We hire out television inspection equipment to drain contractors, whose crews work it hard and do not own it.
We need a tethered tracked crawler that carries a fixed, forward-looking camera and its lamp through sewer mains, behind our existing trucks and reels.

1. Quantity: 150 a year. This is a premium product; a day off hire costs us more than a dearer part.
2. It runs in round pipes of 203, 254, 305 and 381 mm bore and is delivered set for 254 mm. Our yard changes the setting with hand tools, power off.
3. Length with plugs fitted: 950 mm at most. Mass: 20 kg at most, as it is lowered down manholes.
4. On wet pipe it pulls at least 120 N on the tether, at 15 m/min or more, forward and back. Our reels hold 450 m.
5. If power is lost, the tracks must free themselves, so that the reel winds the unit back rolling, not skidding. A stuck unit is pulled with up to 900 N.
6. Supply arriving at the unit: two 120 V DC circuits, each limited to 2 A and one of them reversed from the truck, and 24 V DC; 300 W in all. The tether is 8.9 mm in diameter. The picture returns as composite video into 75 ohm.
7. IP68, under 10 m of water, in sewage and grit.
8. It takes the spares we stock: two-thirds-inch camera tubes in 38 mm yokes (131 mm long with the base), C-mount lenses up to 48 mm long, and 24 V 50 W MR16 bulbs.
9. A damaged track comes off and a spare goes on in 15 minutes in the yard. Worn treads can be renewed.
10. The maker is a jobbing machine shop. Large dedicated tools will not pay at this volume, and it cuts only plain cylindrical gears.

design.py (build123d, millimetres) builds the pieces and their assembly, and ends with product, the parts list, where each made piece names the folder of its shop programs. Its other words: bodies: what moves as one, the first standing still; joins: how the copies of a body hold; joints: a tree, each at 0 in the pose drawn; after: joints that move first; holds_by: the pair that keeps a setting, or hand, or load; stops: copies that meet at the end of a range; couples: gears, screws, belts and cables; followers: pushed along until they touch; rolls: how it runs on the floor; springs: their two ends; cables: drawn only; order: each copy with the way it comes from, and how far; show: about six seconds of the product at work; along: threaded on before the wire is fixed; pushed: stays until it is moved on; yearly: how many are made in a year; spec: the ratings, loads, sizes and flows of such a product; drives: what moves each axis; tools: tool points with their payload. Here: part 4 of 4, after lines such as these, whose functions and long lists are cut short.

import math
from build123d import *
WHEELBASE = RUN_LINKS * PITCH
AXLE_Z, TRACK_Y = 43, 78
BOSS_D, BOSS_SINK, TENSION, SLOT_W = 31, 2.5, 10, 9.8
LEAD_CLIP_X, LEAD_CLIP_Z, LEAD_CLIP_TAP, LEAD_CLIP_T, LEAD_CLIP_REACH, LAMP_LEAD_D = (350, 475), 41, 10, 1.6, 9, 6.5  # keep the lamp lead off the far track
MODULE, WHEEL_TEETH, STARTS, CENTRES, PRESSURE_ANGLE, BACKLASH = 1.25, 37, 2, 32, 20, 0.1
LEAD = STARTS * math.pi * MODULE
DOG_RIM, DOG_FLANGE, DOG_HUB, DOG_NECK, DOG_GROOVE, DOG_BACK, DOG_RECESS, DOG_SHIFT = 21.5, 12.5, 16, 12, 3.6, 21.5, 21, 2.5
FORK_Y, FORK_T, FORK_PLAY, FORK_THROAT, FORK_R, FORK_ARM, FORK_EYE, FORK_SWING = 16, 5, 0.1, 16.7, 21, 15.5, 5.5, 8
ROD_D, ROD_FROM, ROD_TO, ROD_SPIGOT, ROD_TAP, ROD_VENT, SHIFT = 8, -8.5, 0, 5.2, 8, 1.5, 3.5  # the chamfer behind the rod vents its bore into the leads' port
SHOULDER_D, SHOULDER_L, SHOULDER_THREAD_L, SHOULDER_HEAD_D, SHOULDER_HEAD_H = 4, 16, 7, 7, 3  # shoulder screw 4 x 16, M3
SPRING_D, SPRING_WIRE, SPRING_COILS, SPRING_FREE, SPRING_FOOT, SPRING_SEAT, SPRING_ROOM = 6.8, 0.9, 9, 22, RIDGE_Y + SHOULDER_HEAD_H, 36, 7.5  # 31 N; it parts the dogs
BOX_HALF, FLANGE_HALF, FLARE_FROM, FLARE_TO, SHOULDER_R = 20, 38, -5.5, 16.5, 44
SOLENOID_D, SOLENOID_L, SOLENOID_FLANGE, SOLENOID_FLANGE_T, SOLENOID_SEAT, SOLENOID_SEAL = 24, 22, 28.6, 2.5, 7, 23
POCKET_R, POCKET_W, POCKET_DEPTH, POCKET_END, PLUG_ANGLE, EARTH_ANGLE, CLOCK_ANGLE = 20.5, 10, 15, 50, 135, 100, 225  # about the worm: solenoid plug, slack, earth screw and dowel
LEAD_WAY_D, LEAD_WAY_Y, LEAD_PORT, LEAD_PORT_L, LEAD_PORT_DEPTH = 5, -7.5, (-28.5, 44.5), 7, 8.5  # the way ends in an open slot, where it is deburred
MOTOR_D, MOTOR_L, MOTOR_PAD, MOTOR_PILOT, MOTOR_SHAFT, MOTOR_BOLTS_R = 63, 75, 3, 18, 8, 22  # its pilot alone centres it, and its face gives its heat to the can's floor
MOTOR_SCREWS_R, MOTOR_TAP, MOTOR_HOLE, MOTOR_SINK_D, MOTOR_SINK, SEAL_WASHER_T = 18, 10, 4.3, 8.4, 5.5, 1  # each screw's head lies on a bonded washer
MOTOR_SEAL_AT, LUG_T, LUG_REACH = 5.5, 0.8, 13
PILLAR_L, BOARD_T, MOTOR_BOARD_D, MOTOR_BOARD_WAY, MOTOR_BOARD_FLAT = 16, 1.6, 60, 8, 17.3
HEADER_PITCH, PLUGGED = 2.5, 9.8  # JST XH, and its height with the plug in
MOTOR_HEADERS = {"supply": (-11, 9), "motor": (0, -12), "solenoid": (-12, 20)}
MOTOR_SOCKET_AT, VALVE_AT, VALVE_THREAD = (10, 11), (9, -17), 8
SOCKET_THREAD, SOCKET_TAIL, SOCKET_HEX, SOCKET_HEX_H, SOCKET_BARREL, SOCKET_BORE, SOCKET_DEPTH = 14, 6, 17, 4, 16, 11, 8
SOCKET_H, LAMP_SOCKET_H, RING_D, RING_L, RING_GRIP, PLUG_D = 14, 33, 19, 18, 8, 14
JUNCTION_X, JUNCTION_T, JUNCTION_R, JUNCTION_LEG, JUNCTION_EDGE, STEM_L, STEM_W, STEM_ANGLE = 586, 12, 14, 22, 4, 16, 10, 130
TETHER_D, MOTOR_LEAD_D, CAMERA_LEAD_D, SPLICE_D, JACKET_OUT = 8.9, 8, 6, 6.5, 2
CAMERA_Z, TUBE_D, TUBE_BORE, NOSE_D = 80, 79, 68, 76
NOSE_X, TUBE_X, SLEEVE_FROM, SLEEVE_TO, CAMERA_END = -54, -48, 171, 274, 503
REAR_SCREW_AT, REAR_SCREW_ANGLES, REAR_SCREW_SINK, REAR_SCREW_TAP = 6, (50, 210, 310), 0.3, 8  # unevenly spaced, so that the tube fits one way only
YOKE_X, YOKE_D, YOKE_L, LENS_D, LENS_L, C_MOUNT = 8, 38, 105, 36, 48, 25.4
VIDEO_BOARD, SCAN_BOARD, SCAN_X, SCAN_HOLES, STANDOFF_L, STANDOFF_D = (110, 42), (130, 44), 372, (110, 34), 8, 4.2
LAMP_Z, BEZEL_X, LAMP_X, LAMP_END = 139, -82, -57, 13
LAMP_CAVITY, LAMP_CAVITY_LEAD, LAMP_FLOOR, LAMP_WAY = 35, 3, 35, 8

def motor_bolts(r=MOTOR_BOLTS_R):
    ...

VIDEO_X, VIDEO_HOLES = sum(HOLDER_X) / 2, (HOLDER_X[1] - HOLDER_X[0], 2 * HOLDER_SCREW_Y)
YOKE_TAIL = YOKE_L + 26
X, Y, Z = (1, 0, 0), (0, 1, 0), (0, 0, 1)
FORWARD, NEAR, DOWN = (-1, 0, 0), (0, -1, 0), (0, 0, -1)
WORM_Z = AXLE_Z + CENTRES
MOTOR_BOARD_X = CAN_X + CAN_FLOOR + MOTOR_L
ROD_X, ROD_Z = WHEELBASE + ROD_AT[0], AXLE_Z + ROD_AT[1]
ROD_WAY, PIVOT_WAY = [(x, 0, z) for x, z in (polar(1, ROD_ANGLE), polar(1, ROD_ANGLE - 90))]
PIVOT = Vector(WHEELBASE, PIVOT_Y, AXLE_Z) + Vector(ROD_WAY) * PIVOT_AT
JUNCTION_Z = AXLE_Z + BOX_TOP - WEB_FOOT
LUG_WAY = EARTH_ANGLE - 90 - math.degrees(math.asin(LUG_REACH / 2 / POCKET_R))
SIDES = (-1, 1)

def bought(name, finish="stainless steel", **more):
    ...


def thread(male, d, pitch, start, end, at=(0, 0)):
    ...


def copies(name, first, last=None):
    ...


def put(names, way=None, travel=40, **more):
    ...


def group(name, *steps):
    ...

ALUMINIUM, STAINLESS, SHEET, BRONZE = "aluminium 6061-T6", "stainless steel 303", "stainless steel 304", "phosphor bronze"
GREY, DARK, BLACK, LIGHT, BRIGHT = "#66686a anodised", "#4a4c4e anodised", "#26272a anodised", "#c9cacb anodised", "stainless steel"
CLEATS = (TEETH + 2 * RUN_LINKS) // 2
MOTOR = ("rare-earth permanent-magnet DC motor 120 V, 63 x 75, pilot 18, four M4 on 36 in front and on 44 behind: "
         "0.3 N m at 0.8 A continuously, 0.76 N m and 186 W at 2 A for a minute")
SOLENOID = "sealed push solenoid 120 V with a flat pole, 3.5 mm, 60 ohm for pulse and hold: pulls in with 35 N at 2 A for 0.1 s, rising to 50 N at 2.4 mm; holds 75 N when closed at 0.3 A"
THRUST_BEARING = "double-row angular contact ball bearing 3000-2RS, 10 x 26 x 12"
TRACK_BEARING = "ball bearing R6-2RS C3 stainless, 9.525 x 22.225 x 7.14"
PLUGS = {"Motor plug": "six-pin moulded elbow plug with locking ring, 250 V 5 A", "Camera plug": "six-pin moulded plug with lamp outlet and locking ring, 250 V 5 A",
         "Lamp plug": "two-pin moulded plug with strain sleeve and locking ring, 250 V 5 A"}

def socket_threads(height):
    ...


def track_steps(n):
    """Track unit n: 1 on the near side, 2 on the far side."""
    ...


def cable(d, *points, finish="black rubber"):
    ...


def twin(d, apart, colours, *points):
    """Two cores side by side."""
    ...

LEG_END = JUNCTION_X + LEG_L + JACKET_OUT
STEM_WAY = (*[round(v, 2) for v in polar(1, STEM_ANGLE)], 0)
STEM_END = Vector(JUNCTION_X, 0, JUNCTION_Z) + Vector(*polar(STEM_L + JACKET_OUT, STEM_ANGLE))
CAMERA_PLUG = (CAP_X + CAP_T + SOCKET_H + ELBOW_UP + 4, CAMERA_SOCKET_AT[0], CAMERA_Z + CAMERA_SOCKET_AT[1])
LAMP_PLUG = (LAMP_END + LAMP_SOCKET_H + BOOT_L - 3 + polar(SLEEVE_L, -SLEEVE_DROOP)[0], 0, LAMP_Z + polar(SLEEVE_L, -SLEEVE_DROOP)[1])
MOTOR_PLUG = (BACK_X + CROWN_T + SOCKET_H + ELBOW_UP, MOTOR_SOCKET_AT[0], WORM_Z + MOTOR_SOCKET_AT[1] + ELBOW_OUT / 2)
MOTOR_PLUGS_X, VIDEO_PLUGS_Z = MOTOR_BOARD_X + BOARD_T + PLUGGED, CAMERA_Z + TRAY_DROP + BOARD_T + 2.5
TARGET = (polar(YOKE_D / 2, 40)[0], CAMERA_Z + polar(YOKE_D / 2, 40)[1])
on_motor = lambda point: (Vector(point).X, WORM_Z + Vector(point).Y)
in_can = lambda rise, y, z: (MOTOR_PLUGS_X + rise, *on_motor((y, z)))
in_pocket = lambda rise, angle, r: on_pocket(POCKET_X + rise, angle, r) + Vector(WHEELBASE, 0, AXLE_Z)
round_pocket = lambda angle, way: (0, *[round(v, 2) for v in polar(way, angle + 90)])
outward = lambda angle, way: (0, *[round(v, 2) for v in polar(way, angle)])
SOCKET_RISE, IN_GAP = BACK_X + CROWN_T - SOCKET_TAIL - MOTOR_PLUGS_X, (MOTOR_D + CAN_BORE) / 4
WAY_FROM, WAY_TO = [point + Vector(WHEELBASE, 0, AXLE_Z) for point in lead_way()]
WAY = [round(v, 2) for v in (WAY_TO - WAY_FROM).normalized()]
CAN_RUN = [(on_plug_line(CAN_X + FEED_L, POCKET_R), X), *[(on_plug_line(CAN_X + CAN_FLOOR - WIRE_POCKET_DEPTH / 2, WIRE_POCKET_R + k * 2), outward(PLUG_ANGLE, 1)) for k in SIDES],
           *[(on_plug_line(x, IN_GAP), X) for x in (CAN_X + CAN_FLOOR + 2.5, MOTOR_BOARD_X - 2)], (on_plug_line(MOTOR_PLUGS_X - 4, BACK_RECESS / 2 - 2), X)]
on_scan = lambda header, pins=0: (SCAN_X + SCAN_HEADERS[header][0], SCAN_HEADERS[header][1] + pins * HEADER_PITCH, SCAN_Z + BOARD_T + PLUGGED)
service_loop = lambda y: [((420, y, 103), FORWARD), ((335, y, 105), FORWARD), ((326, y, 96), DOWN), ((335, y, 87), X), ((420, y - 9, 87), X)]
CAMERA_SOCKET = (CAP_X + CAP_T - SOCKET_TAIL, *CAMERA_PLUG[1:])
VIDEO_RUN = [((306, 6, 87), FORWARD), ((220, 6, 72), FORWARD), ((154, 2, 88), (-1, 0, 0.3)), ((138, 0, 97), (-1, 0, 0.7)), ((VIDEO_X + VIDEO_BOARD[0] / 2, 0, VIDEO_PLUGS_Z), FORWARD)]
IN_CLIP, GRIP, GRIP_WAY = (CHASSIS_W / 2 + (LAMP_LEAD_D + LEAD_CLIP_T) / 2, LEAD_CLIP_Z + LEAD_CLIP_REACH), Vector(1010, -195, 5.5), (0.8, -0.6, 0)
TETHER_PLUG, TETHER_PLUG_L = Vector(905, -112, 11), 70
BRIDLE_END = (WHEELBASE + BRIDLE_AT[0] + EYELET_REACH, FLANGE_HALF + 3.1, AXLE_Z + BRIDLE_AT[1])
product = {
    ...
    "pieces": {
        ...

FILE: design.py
        "Cleat rivet": bought("RIVET 2.5x10"),
        "Worm wheel": bought("throated worm wheel, module 1.25, 37 teeth, for a right-hand worm with two starts, 8 wide, bore 20 H7", "bronze", material=BRONZE, grams=98),
        "Track bearing inner": bought(TRACK_BEARING, grams=4),
        "Track bearing outer": bought(TRACK_BEARING, grams=8),
        "Bearing circlip": bought("circlip DIN 472 22 stainless", flexible=True, grams=1),
        "Cap circlip": bought("circlip DIN 472 72 stainless", flexible=True, grams=18),
        "Front worm bearing inner": bought("BEARING 698"),
        "Front worm bearing outer": bought("BEARING 698"),
        "Rear worm bearing inner": bought(THRUST_BEARING, "steel", grams=8),
        "Rear worm bearing outer": bought(THRUST_BEARING, "steel", grams=16),
        "Worm circlip": bought("circlip DIN 471 10", "blackened steel", flexible=True, grams=0.3),
        "Seat circlip": bought("circlip DIN 472 26", "blackened steel", flexible=True, grams=1.6),
        "Axle seal": bought("radial lip seal for pressure with a dirt lip, BABSL 12 x 22 x 6 NBR", "black rubber", material="rubber NBR", grams=3),
        "Motor seal": bought("radial lip seal for pressure, BABSL 8 x 22 x 6 NBR", "black rubber", material="rubber NBR", grams=3),
        "Drive pin": bought("solid centre-grooved pin with plain ends, ISO 8743 4 x 20 stainless", grams=2),
        "Cover dowel": bought("ISO2338 4x12"),
        "Can dowel": bought("ISO2338 4x12"),
        "Short dowel": bought("ISO2338 4x12"),
        "Long dowel": bought("ISO2338 4x22"),
        "Fork pivot": bought("ISO2338 3x40"),
        "Cap dowel": bought("ISO2338 3x8"),
        "Dog pin": bought("solid centre-grooved pin with plain ends, ISO 8743 5 x 30, hardened and tempered", "steel", material="steel", grams=4.6),
        "Shift screw": bought("shoulder screw 4 x 16 with M3 thread, stainless", grams=2.8, threads=[thread(True, 3, 0.5, -SHOULDER_L, -SHOULDER_L - SHOULDER_THREAD_L)]),
        "Motor": bought(MOTOR, "black paint", material="steel", grams=780,
                        threads=[thread(False, 4, 0.7, z, z + way * MOTOR_TAP, at) for r, z, way in ((MOTOR_SCREWS_R, 0, 1), (MOTOR_BOLTS_R, MOTOR_L, -1)) for at in motor_bolts(r)]),
        "Motor rotor": bought(MOTOR, "copper", material="steel", grams=410),
        "Solenoid": bought(SOLENOID, "black plastic", material="steel", grams=55),
        "Solenoid plunger": bought(SOLENOID, "steel", material="steel", grams=12),
        "Pillar": bought("hexagon pillar M4 x 16, male and female", "brass", grams=5, threads=[thread(True, 4, 0.7, 0, -7), thread(False, 4, 0.7, PILLAR_L, 3)]),
        "Solenoid socket": bought("three-pin keyed and sealed feed-through socket, to press into 8 mm, 250 V 2 A", "black plastic", grams=1),
        "Solenoid plug": bought("three-pin keyed elbow plug with crimp contacts, 250 V 2 A", "black plastic", grams=1),
        "Splice": bought("ends of the multi-core cables 8.9, 8 and 6 mm, their cores crimped together and sleeved", "black rubber", material="copper", grams=12),
        "Earth lug": bought("crimp ring terminal M4, 1.5 mm2", "tin", material="copper", grams=0.7),
        "Earth washer": bought("serrated lock washer DIN 6798 A M4", grams=0.2),
        "Sealing washer": bought("bonded sealing washer M4", grams=0.3),
        "Purge washer": bought("bonded sealing washer M3", grams=0.2),
        "Grease washer": bought("bonded sealing washer M6", grams=0.4),
        "Junction sleeve": bought("stainless spacer sleeve 4.3 x 6 x 4", grams=0.4),
        "Air valve": bought("tank air valve M8 x 1 with O-ring and sealing cap", "brass", grams=10, threads=[thread(True, VALVE_THREAD, 1, 0, -6)]),
        "Bulkhead socket": bought("six-pin keyed bulkhead connector M14 with O-ring, 250 V 5 A", grams=20, threads=socket_threads(SOCKET_H)),
        "Lamp socket": bought("two-pin keyed bulkhead connector M14 with O-ring, 250 V 5 A", grams=35, threads=socket_threads(LAMP_SOCKET_H)),
        **{name: bought(kind, "black plastic", grams=12) for name, kind in PLUGS.items()},
        **{f"{name} ring": bought(kind, "#77787a plastic", grams=3, threads=[thread(False, SOCKET_BARREL, 1, -RING_GRIP, 2)]) for name, kind in PLUGS.items()},
        "Bridle eyelet": bought("swaged eyelet 6.35 mm for 3.2 mm wire rope", grams=5),
        "Window": bought("toughened glass disc 46 x 6", "clear", material="glass", grams=25),
        "Lens": bought("C-mount lens 6.5 mm f/1.8", "#8d9092 paint", material="glass", grams=130, threads=[thread(True, C_MOUNT, 0.794, 0, 4)]),
        "Pick-up tube": bought("2/3 inch camera tube with deflection yoke (1 mH and 150 ohm), high-voltage socket with blanking input, and C mount, 12 V 3 W", "black plastic", material="glass", grams=420, threads=[thread(False, C_MOUNT, 0.794, 0, 6)]),
        "Lamp glass": bought("toughened borosilicate glass disc 50 x 4", "clear", material="glass", grams=17),
        "Bulb": bought("halogen reflector bulb MR16 24 V 50 W", "chrome", material="glass", grams=28),
        "Bulb holder": bought("ceramic lamp holder GU5.3, 24 V 5 A", "white plastic", material="ceramic", grams=8),
        "Camera O-ring": bought("ORING 69x2", "black rubber"),
        "Sleeve O-ring": bought("ORING 66x2", "black rubber"),
        "Cap O-ring": bought("ORING 66x2", "black rubber"),
        "Back plate O-ring": bought("ORING 67x2", "black rubber"),
        "Can O-ring": bought("ORING 53.7x1.5", "black rubber"),
        "Solenoid O-ring": bought("ORING 23x1.5", "black rubber"),
        "Window O-ring": bought("ORING 40x1.5", "black rubber"),
        "Lamp glass O-ring": bought("ORING 45x1.5", "black rubber", material="silicone"),
        "Bezel O-ring": bought("ORING 48.5x1.5", "black rubber", material="silicone"),
        "Bulb cushion": bought("ORING 46x2.5", "black rubber", material="silicone"),
        "Spacer stud": bought("ISO4026 M6x20"),
        "Lead clip": bought("P-clip 6.5 mm for M4", "black plastic", material="PA6", grams=0.8),
        "Clip screw": bought("ISO7380 M4x10"),
        "Foot screw": bought("ISO7380 M5x20"),
        "Camera screw": bought("ISO7380 M6x20"),
        "Guide screw": bought("ISO10642 M3x10"),
        "Plate screw": bought("ISO10642 M4x12"),
        "Track screw": bought("ISO7380 M6x25"),
        "Inner plate screw": bought("ISO7380 M5x16"),
        "Idler washer": bought("ISO7089 M8"),
        "Idler nut": bought("ISO7040 M8"),
        "Cover screw": bought("ISO4762 M4x20"),
        "Grease plug": bought("ISO7380 M6x12"),
        "Near bridle screw": bought("ISO7380 M6x12"),
        "Far bridle screw": bought("ISO7380 M6x30"),
        "Can set screw": bought("ISO4026 M4x8"),
        "Motor screw": bought("ISO4762 M4x20"),
        "Earth screw": bought("ISO7380 M4x8"),
        "Back plate screw": bought("ISO7380 M4x12"),
        "Junction screw": bought("ISO7380 M4x10", "blackened steel"),
        "Purge screw": bought("ISO7380 M3x6"),
        "Rear tube screw": bought("ISO10642 M4x10"),
        "Tray screw": bought("ISO7380 M3x8"),
        "Steady screw": bought("ISO7380 M3x8"),
        "Holder screw": bought("ISO7380 M3x8"),
        "Focus screw": bought("ISO4026 M4x10"),
        "Video board screw": bought("ISO7380 M3x8"),
        "Scan board screw": bought("ISO7380 M3x6"),
        "Standoff": bought("STANDOFF M3x8"),
        "Bezel screw": bought("ISO4762 M4x16", "blackened steel"),
        "Bulb holder screw": bought("ISO7380 M3x8"),
        "Band screw": bought("ISO7380 M3x6"),
        "Band bolt": bought("ISO4762 M4x12"),
        "Band nut": bought("ISO4032 M4"),
    },
    "bodies": {
        "frame": ["Chassis-1"],
        "axle": ["Cross axle-1", "Dog pin-1", *copies("Drive pin", 1, 4), *copies("Coupling", 1, 2), *copies("Drive sprocket", 1, 2), *copies("Track bearing outer", 3, 4), *copies("Bearing circlip", 3, 4)],
        "worm wheel": ["Worm wheel-1", "Wheel hub-1"],
        "dog": ["Clutch dog-1"],
        "fork": ["Shift fork-1"],
        "plunger": ["Solenoid plunger-1", "Shift rod-1", "Shift screw-1"],
        "worm": ["Worm-1", "Front worm bearing inner-1", "Rear worm bearing inner-1", "Worm circlip-1", "Motor rotor-1"],
        **{f"tensioner {n}": [f"Idler axle-{n}", *copies("Idler spacer", 2 * n - 1, 2 * n), f"Track bearing inner-{n}", f"Idler washer-{n}", f"Idler nut-{n}"] for n in (1, 2)},
        **{f"idler {n}": [f"Idler-{n}", f"Track bearing outer-{n}", f"Bearing circlip-{n}"] for n in (1, 2)},
    },
    "joins": [
        *[[f"Hub bush-{n}", f"Bearing plate-{n}", "press"] for n in (1, 2)],
        *[[f"Track bearing outer-{k}", wheel, "press"] for k, wheel in enumerate(copies("Idler", 1, 2) + copies("Drive sprocket", 1, 2), 1)],
        *[[f"Bearing circlip-{k}", wheel, "snap"] for k, wheel in enumerate(copies("Idler", 1, 2) + copies("Drive sprocket", 1, 2), 1)],
        *[[f"Stub axle-{n}", f"Track bearing inner-{n + 2}", "press"] for n in (1, 2)],
        *[[f"Drive pin-{k}", shaft, "press"] for k, shaft in enumerate(["Cross axle-1", "Cross axle-1", "Coupling-1", "Coupling-2"], 1)],
        *[[f"{name}-{n}", wall, "press"] for name in ("Axle bush", "Axle seal") for n, wall in ((1, "Gear housing-1"), (2, "Gear cover-1"))],
        *[[name, "Gear housing-1", "press"] for name in (*copies("Cover dowel", 1, 2), "Can dowel-1", "Front worm bearing outer-1")],
        *[[f"{name} dowel-{k}", f"Rail-{(k + 1) // 2}", "press"] for name in ("Long", "Short") for k in range(1, 5)],
        ["Rear worm bearing inner-1", "Worm-1", "press"],
        ["Worm circlip-1", "Worm-1", "snap"],
        ["Seat circlip-1", "Gear housing-1", "snap"],
        ["Dog pin-1", "Cross axle-1", "press"],
        ["Wheel hub-1", "Worm wheel-1", "press"],
        *[[name, "Motor can-1", "press"] for name in ("Motor seal-1", "Solenoid socket-1")],
        ["Solenoid plug-1", "Solenoid socket-1", "press"],  # by its spring contacts
        *[[name, "Rear tray-1", "press"] for name in copies("Standoff", 1, 4)],
        ["Junction-1", "Splice-1", "overmould"],
        *[[name, "Junction-1", "crimp"] for name in copies("Ferrule", 1, 2)],
        *[[f"Cleat-{k}", f"Cleat insert-{k}", "overmould"] for k in range(1, 2 * CLEATS + 1)],
        ["Cap dowel-1", "Rear cap-1", "press"],
        ["Cap circlip-1", "Rear tube-1", "snap"],
        *[[name, f"Chain-{k // (2 * CLEATS) + 1}", "stake"] for k, name in enumerate(copies("Cleat rivet", 1, 4 * CLEATS))],
    ],
    # The tracks' spread is no joint: it is changed by exchanging spacers and couplings, of which the set for 254 mm pipe is fitted
    "joints": [
        {"name": "drive", "type": "hinge", "on": "frame", "moves": "worm wheel", "at": [WHEELBASE, 0, AXLE_Z], "axis": list(NEAR)},
        {"name": "freewheel", "type": "hinge", "on": "worm wheel", "moves": "axle", "at": [WHEELBASE, 0, AXLE_Z], "axis": list(NEAR), "after": {"clutch": SHIFT, "dog": DOG_SHIFT}, "holds_by": ["Clutch dog-1", "Wheel hub-1"]},
        {"name": "worm", "type": "hinge", "on": "frame", "moves": "worm", "at": [WHEELBASE, 0, WORM_Z], "axis": list(X)},
        # The solenoid holds the dogs in through the engaging spring, which drops them in as the wheel turns if they meet tip on tip;
        # without current the clutch spring parts them, and the reel can pull the crawler back
        {"name": "clutch", "type": "slide", "on": "frame", "moves": "plunger", "at": [ROD_X, 0, ROD_Z], "axis": list(NEAR), "range": [0, SHIFT]},
        {"name": "fork", "type": "hinge", "on": "frame", "moves": "fork", "at": list(PIVOT), "axis": list(PIVOT_WAY), "range": [0, FORK_SWING]},
        {"name": "dog", "type": "slide", "on": "axle", "moves": "dog", "at": [WHEELBASE, FORK_Y, AXLE_Z], "axis": list(Y), "range": [0, SHIFT]},
        # The chain's 7.9 mm of slack is drawn out straight, and the forward half of the slot is for its wear
        *[{"name": f"tension {n}", "type": "slide", "on": "frame", "moves": f"tensioner {n}", "at": [0, side * TRACK_Y, AXLE_Z], "axis": list(FORWARD), "range": [-TENSION / 2, TENSION / 2],
           "holds_by": [f"Idler axle-{n}", plate]} for n, side, plate in zip((1, 2), SIDES, ("Side plate left-1", "Side plate right-1"))],
        *[{"name": f"idler {n}", "type": "hinge", "on": f"tensioner {n}", "moves": f"idler {n}", "at": [0, side * TRACK_Y, AXLE_Z], "axis": list(NEAR)} for n, side in zip((1, 2), SIDES)],
    ],
    "stops": [
        *[{"joint": "clutch", "at": end, "between": ["Solenoid plunger-1", "Solenoid-1"]} for end in (0, SHIFT)],
        *[{"joint": f"tension {n}", "at": end * TENSION / 2, "between": [f"Idler axle-{n}", f"Tension plate-{n}"]} for n in (1, 2) for end in SIDES],
    ],
    "couples": [
        {"follows": "worm", "drive": "drive", "ratio": WHEEL_TEETH / STARTS, "between": ["Worm-1", "Worm wheel-1"]},
        *[{"follows": f"idler {n}", "drive": "drive", "between": [f"Idler-{n}", f"Drive sprocket-{n}"], "belt": f"Chain-{n}"} for n in (1, 2)],
    ],
    "followers": [{"joint": "fork", "between": ["Shift fork-1", "Shift screw-1"], "toward": -1}, {"joint": "dog", "between": ["Clutch dog-1", "Shift fork-1"], "pushed": True}],
    "springs": [
        {"copy": "Clutch spring-1", "from": ["frame", [ROD_X, SPRING_SEAT, ROD_Z]], "to": ["plunger", [ROD_X, SPRING_FOOT, ROD_Z]]},
        {"copy": "Engaging spring-1", "from": ["plunger", [ROD_X, ROD_TO, ROD_Z]], "to": ["fork", [ROD_X, FORK_Y, ROD_Z]]},
    ],
    "rolls": {"along": list(FORWARD), "wheels": [["drive", name] for name in copies("Drive sprocket", 1, 2)], "driven_by": "drive"},
    "drives": [
        # 0.3 N m continuously and 0.72 N m at the 1.9 A limit, times 18.5, times 0.72 for the worm; the tracks slip at 3.8 N m; 126 rpm gives 16.8 m/min
        {"joint": "drive", "by": ["Motor-1", "Motor rotor-1"], "rated": 4, "peak": 9.6, "speed": 756},
        # the plunger closes against the clutch spring, and against the engaging spring too while the dogs stand tip on tip
        {"joint": "clutch", "by": ["Solenoid-1", "Solenoid plunger-1"], "rated": 35, "peak": 35, "speed": 50},  # the solenoid's least force along its stroke
    ],
    "tools": [{"on": "Window-1", "at": [NOSE_X, 0, CAMERA_Z], "payload_kg": 0}],  # its payload is the camera and lamp, which are among the pieces
    # Supplies as they arrive, all from the isolated and fused surface controller, whose latching stop button cuts the motor, clutch and lamp rails:
    #   120 V 0.8 A, and 1.9 A for a minute, reversed and current-limited at the surface: tether, junction, motor lead, fuse, chokes and varistor on the motor board, motor
    #   120 V 2 A for 0.1 s before the motor starts, then 0.3 A, on to drive and off to freewheel: tether, junction, motor lead, fuse and varistor on the motor board, solenoid plug, solenoid
    #   24 V 2.1 A: tether, junction, camera lead, outlet on the camera plug, lamp lead, bulb holder
    #   24 V 0.4 A: tether, junction, camera lead, scan board, whose 12 V regulator feeds the camera tube and the video board
    #   earth: tether, junction, motor lead, earth screw in the motor's shell, solenoid plug, earth screw in the gear housing
    #   video, 75 ohm: target lead, video board, scan board, camera lead, coaxial core of the tether
    "cables": [
        # tether; between junction and grip it is longer than the bridle, so that it takes no pull
        cable(TETHER_D, ((LEG_END, -JUNCTION_R, JUNCTION_Z), X), ((650, -24, 111.5), (1, -0.55, -0.35)), ((678, -41, 96), (1, -0.6, -0.6)), ((775, -85, 42), (1, -0.35, -0.38)), ((855, -110, 18), (1, -0.3, -0.25)), (TETHER_PLUG, X), (TETHER_PLUG + Vector(TETHER_PLUG_L, 0, 0), X),
              ((1005, -138, 4.5), (0, -1, 0)), ((997, -170, 4.5), (0, -1, 0)), (GRIP, GRIP_WAY), (GRIP + Vector(GRIP_WAY) * 130, GRIP_WAY)),
        # the keyed twelve-pin plug and socket in the tether, at which the crawler comes off its reel
        cable(22, (TETHER_PLUG, X), (TETHER_PLUG + Vector(TETHER_PLUG_L, 0, 0), X)),
        # motor lead
        cable(MOTOR_LEAD_D, ((LEG_END, JUNCTION_R, JUNCTION_Z), X), ((665, 10, 121), (1, -0.1, 0.17)), ((710, 5, 126), (1, -0.05, 0)), (MOTOR_PLUG, DOWN)),
        # camera lead
        cable(CAMERA_LEAD_D, (STEM_END, STEM_WAY), ((567.5, 25.5, 110.5), (-0.35, 0.6, -0.7)), ((560, 29, 101.5), (-0.85, 0.1, -0.5)), ((546, 29, 99.5), FORWARD), ((528, 29, 98), (-1, 0, -0.2)), ((510, 27, 91), (-1, -0.3, -0.35)), (Vector(CAMERA_PLUG) + (0, 1, 3), (-1, -0.4, 0))),

        # lamp lead
        cable(LAMP_LEAD_D, (LAMP_PLUG, (1, 0, -0.14)), ((150, 4, 129), (1, 0.15, 0)), ((200, 14, 125), (1, 0.3, -0.2)), ((255, 35, 107), (1, 0.35, -0.5)), ((295, 44, 77), (1, 0, -0.85)),
              *[((x + end * 8, *IN_CLIP), X) for x in LEAD_CLIP_X for end in SIDES], ((512, 43, 53), (1, 0.2, 0.3)), ((530, 46, 68), Z), ((517, 38, 82), (-1, -0.7, 0.1)), (Vector(CAMERA_PLUG) + (0, 2, -3), (-1, -0.6, 0))),
        # towing bridle with equal legs, and the wire-mesh grip that ties it to the tether
        cable(11, (GRIP, GRIP_WAY), (GRIP + Vector(GRIP_WAY) * 100, GRIP_WAY), finish=BRIGHT),
        cable(3.2, ((BRIDLE_END[0], -BRIDLE_END[1], BRIDLE_END[2]), X), ((660, -52, 7), (1, -0.4, -0.25)), ((720, -77, 2), (1, -0.5, 0)), ((813, -138, 1.6), (1, -0.6, 0)), ((890, -195, 1.6), (1, -0.9, 0)), ((950, -240, 1.6), X), ((985, -203, 3), (0.5, 1, 0)), (GRIP, (1, -0.2, 0)), finish=BRIGHT),
        cable(3.2, (BRIDLE_END, X), ((690, 10, 13), (1, -0.75, -0.15)), ((745, -25, 10), (1, -0.6, -0.07)), ((805, -52, 4), (1, -0.8, -0.05)), ((856, -114, 1.6), (0.7, -1, 0)), ((900, -168, 1.6), (1, -0.7, 0)), (GRIP, (1, -0.25, 0)), finish=BRIGHT),
        # in the motor can: socket to board in a loop that lets the back plate come off, socket to earth screw, board to motor, board and earth screw to the solenoid's socket
        *[cable(1.6, (in_can(SOCKET_RISE, MOTOR_SOCKET_AT[0] + 1.2 * k, MOTOR_SOCKET_AT[1] + 1.5), FORWARD), (in_can(1, MOTOR_SOCKET_AT[0] + 1.2 * k + 1, 7), DOWN), (in_can(3, 11 + 1.8 * k, 2), DOWN), (in_can(5.2, 0, -3.5 - 1.7 * k), NEAR),
                (in_can(5.2, MOTOR_HEADERS["supply"][0] - k * HEADER_PITCH, 3), Z), (in_can(0, MOTOR_HEADERS["supply"][0] - k * HEADER_PITCH, MOTOR_HEADERS["supply"][1]), FORWARD), finish=f"{colour} plastic")
          for k, colour in zip((-1.5, -0.5, 0.5, 1.5), ("red", "black", "white", "blue"))],
        cable(1.8, (in_can(SOCKET_RISE, MOTOR_SOCKET_AT[0] + 3.5, MOTOR_SOCKET_AT[1]), FORWARD), (in_can(0.5, 17, 6), (0, 0.3, -1)), (in_can(1, 16.5, -5), (0, 0.2, -1)), (in_can(-3, 22, -13), (-0.6, 0.3, -0.7)),
              ((MOTOR_BOARD_X + 1.7, *on_motor((LUG_REACH, -MOTOR_BOLTS_R))), NEAR), finish="green and yellow plastic"),
        *twin(1.6, (0, HEADER_PITCH, 0), ("red", "black"), ((MOTOR_BOARD_X - MOTOR_PAD, 0, WORM_Z), X), (in_can(-2, 0, 0), X), (in_can(3.5, 0, -6), DOWN), (in_can(-2, *MOTOR_HEADERS["motor"]), FORWARD)),
        *twin(1.2, (0, 1.8, 1.8), ("blue", "white"), *CAN_RUN, (in_can(4.5, -16, 20), Y), (in_can(0, *MOTOR_HEADERS["solenoid"]), FORWARD)),
        cable(1.2, *CAN_RUN, (in_can(1, -24, 15), (0, -0.5, -1)), (in_can(1, -28, 0), DOWN), (in_can(0, -16, -22), (0, 1, -0.7)), (in_can(-3, 9, -26), (0, 1, 0.3)), (in_can(-7, 18, -24), (-0.5, 0, 1)),
              ((MOTOR_BOARD_X + 1.7, *on_motor((LUG_REACH, -MOTOR_BOLTS_R))), NEAR), finish="green and yellow plastic"),
        # in the gear housing: the solenoid's two leads, each in a PTFE sleeve, and the earth core, with slack to plug them in before the can goes on
        *twin(1.6, (0, 0, 1.6), ("blue", "white"), (in_pocket(8, PLUG_ANGLE - 11, POCKET_R + 1), round_pocket(PLUG_ANGLE - 11, -1)), (in_pocket(13, 95, 23), round_pocket(95, -1)), (in_pocket(13, 70, 22), round_pocket(70, -1)), (in_pocket(9, 50, 20), (-0.7, -0.45, -0.55)),
              (in_pocket(5.5, 70, 17.5), round_pocket(70, 1)), (in_pocket(5.5, 110, 18), round_pocket(110, 1)), (WAY_FROM, WAY), (WAY_TO, WAY),
              ((WHEELBASE + LEAD_PORT[0] - LEAD_PORT_L / 2, SOLENOID_SEAT - BOX_HALF, AXLE_Z + LEAD_PORT[1]), NEAR)),
        cable(1.2, (in_pocket(9, PLUG_ANGLE - 11, POCKET_R - 1), round_pocket(PLUG_ANGLE - 11, -1)), (in_pocket(9.5, 90, POCKET_R), round_pocket(90, -1)), (in_pocket(9, 60, 23), round_pocket(60, -1)), (in_pocket(5, 46, 22.5), FORWARD),
              (in_pocket(1.7, 2 * LUG_WAY + 180 - EARTH_ANGLE, POCKET_R), outward(LUG_WAY, -1)), finish="green and yellow plastic"),
        # in the camera: socket to scan board in a loop that lets the rear tube come off, scan board to tube and to video board, target lead
        *twin(2, (0, HEADER_PITCH, 0), ("black", "red"), (Vector(CAMERA_SOCKET) + (0, 2, 0), FORWARD), *service_loop(14), (on_scan("supply", 1), DOWN)),
        cable(2.5, (Vector(CAMERA_SOCKET) - (0, 2.5, 0), FORWARD), *service_loop(9), (on_scan("supply", -1.5), DOWN), finish="grey plastic"),
        *twin(2.5, (0, 2.7, 0), ("grey", "grey"), (on_scan("tube"), Z), ((300, -7, 84), FORWARD), ((220, -6, 68), FORWARD), ((YOKE_X + YOKE_TAIL, 0, CAMERA_Z), FORWARD)),
        *[cable(1.2, (on_scan("video", k), Z), *[((x, y + k * HEADER_PITCH / 2, z), way) for (x, y, z), way in VIDEO_RUN], finish=f"{colour} plastic") for k, colour in zip((-1.5, -0.5, 0.5, 1.5), ("red", "black", "grey", "white"))],
        cable(1.5, ((VIDEO_X - VIDEO_BOARD[0] / 2, 0, VIDEO_PLUGS_Z), FORWARD), ((1, 9, 103), (0, 1, -0.5)), ((7, 18, 97), (1, 0.1, -0.4)), ((YOKE_X + 5, *TARGET), (0.6, -0.6, -0.5)), finish="white plastic"),
        # in the lamp: socket to bulb holder
        *twin(1.8, (0, 3, 0), ("white", "white"), ((LAMP_END - SOCKET_TAIL, 0, LAMP_Z), FORWARD), ((LAMP_X + LAMP_FLOOR, 0, LAMP_Z), FORWARD)),
    ],
    "order": [
        group("shifter", put("Shift rod-1"), put("Engaging spring-1", Y), put("Shift fork-1", Y), put("Shift screw-1", Y), put("Fork pivot-1", PIVOT_WAY, 50), put("Clutch dog-1", [-v for v in ROD_WAY])),
        group("axle", put("Cross axle-1"), put("Dog pin-1", Z)),
        group("wheel", put("Worm wheel-1"), put("Wheel hub-1", Y)),
        group("worm", put("Worm-1"), put(["Rear worm bearing outer-1", "Rear worm bearing inner-1"], X), put("Worm circlip-1", X)),
        group("cover", put("Gear cover-1"), put("Axle bush-2", NEAR), put("Axle seal-2", Y)),
        group("back plate", put("Back plate-1"), put("Back plate O-ring-1", FORWARD), put(["Bulkhead socket-1", "Air valve-1"], X)),
        group("motor", put("Motor can-1"), put("Solenoid socket-1", FORWARD), put(["Motor-1", "Motor rotor-1"], X, 120), put("Motor seal-1", FORWARD),
              put(copies("Sealing washer", 3, 6), FORWARD), put(copies("Motor screw", 1, 4), FORWARD), put("Motor board-1", X), put(copies("Pillar", 1, 2), X),
              put("Earth lug-1", X), put("Earth washer-1", X), put("Earth screw-1", X), put("@back plate", X), put(copies("Sealing washer", 1, 2), X), put(copies("Back plate screw", 1, 2), X), put("Can O-ring-1", FORWARD), put("Solenoid plug-1", FORWARD)),
        group("gearbox", put("Gear housing-1"), put("Axle bush-1", Y, 60), put("Axle seal-1", NEAR), put(["Front worm bearing outer-1", "Front worm bearing inner-1"], X, 80),
              put("@wheel", Y, 60), put("@axle", Y, 100), put("@worm", X, 70, lead=LEAD, at=[WHEELBASE, 0, WORM_Z]), put("Seat circlip-1", X), put("@shifter", Y, 70), put("Clutch spring-1", Y),
              put(copies("Cover dowel", 1, 2), Y), put("Gasket-1", Y), put("@cover", Y), put(copies("Cover screw", 1, 4), Y), put("Grease washer-1", Y), put("Grease plug-1", Y), put(copies("Drive pin", 1, 2), DOWN, 50),
              put("Solenoid O-ring-1", NEAR), put(["Solenoid-1", "Solenoid plunger-1"], NEAR), put("Solenoid gland-1", NEAR),
              put("Earth lug-2", X), put("Earth washer-2", X), put("Earth screw-2", X), put("Can dowel-1", X), put("@motor", X), *[put(f"Can set screw-{k}", way) for k, way in enumerate((Y, Z, NEAR, DOWN), 1)],
              put("Bridle eyelet-1", NEAR), put("Near bridle screw-1", NEAR), put("Bridle eyelet-2", Y), put("Far bridle screw-1", Y)),
        put("Chassis-1"), put("@gearbox", Z, 80), put(copies("Foot screw", 1, 4), DOWN),
        put(copies("Spacer stud", 1, 2), NEAR), put(copies("Track spacer", 1, 2), NEAR), put(copies("Spacer stud", 3, 4), Y), put(copies("Track spacer", 3, 4), Y),
        put(copies("Lead clip", 1, 2), Y), put(copies("Clip screw", 1, 2), Y),
        *[step for n, side in zip((1, 2), SIDES) for step in (group(f"coupling {n}", put(f"Coupling-{n}"), put(f"Drive pin-{n + 2}", X)), put(f"@coupling {n}", (0, side, 0)))],
        *track_steps(1), *track_steps(2),
        group("nose", put("Nose cap-1"), put("Window O-ring-1", FORWARD), put("Window-1", FORWARD), put("Window ring-1", FORWARD), put("Purge washer-1", FORWARD), put("Purge screw-1", FORWARD), put("Camera O-ring-1", X)),
        group("rear cap", put("Rear cap-1"), put("Cap dowel-1", Y), put("Bulkhead socket-2", X), put("Cap O-ring-1", FORWARD)),
        group("scan tray", put("Rear tray-1"), put(copies("Standoff", 1, 4), DOWN), put("Tray steady-1", Z), put(copies("Steady screw", 1, 2), DOWN)),
        group("camera", put("Camera sleeve-1"), put("Camera O-ring-2", FORWARD), put("Sleeve O-ring-1", X),
              put("Front tray-1", FORWARD), put(copies("Tray screw", 1, 2), FORWARD), put(copies("Yoke holder", 1, 2), Z, 70), put(copies("Holder screw", 1, 4), DOWN),
              put("Pick-up tube-1", FORWARD, 150), put("Lens-1", FORWARD), put(copies("Focus screw", 1, 2), Y), put("Video board-1", Z), put(copies("Video board screw", 1, 4), Z),
              put("@scan tray", X), put(copies("Tray screw", 3, 4), X), put("Scan board-1", Z), put(copies("Scan board screw", 1, 4), Z),
              put("Front tube-1", FORWARD, 240), put("@nose", FORWARD), put("Rear tube-1", X, 200),
              *[put(f"Rear tube screw-{k}", outward(angle, 1)) for k, angle in enumerate(REAR_SCREW_ANGLES, 1)], put("@rear cap", X, 70), put("Cap circlip-1", X, 60)),
        put("@camera", Z, 80), put(copies("Camera screw", 1, 2), DOWN),
        group("bezel", put("Lamp bezel-1"), put("Lamp glass O-ring-1", FORWARD), put("Lamp glass-1", FORWARD), put("Lamp ring-1", FORWARD)),
        group("lamp", put("Lamp body-1"), put("Lamp socket-1", X), put("Bulb holder-1", FORWARD, 60), put(copies("Bulb holder screw", 1, 2), FORWARD, 60),
              put("Bezel O-ring-1", FORWARD), put("Bulb cushion-1", FORWARD), put("Bulb-1", FORWARD, 50), put("@bezel", FORWARD), put(copies("Bezel screw", 1, 2), FORWARD)),
        put("@lamp", Z), put("Lamp band-1", FORWARD), put("Band screw-1", NEAR), put("Lamp band-2", FORWARD), put("Band screw-2", Y), put("Band bolt-1", NEAR, 15), put("Band nut-1", Y, 15),
        group("junction", put("Splice-1"), put("Junction-1", Z), put(copies("Ferrule", 1, 2), X)), put("@junction", Z), put("Junction sleeve-1", Z), put("Junction screw-1", Z),
        put(["Motor plug-1", "Motor plug ring-1"], X), put(["Camera plug-1", "Camera plug ring-1"], path=[[SOCKET_DEPTH + 2, 0, 0], [0, 30, 0]]), put(["Lamp plug-1", "Lamp plug ring-1"], X),
    ],
    "show": [{"light": True, "seconds": 0.5}, {"move": {"drive": 1080}, "seconds": 3, "steady": True}, {"move": {"drive": 720}, "seconds": 1}, {"move": {"clutch": SHIFT, "dog": DOG_SHIFT}, "seconds": 0.5}, {"move": {"freewheel": -720}, "seconds": 1}],
    "spec": {
        "grams": 17700,
        "volts": 120, "watts": 300, "ip": 68,
        "loads": [*[{"on": name, "newtons": 450, "way": list(X)} for name in copies("Bridle eyelet", 1, 2)], {"joint": "drive", "newton_metres": 14}],  # the reel's pull; the motor's torque without losses
    },
}
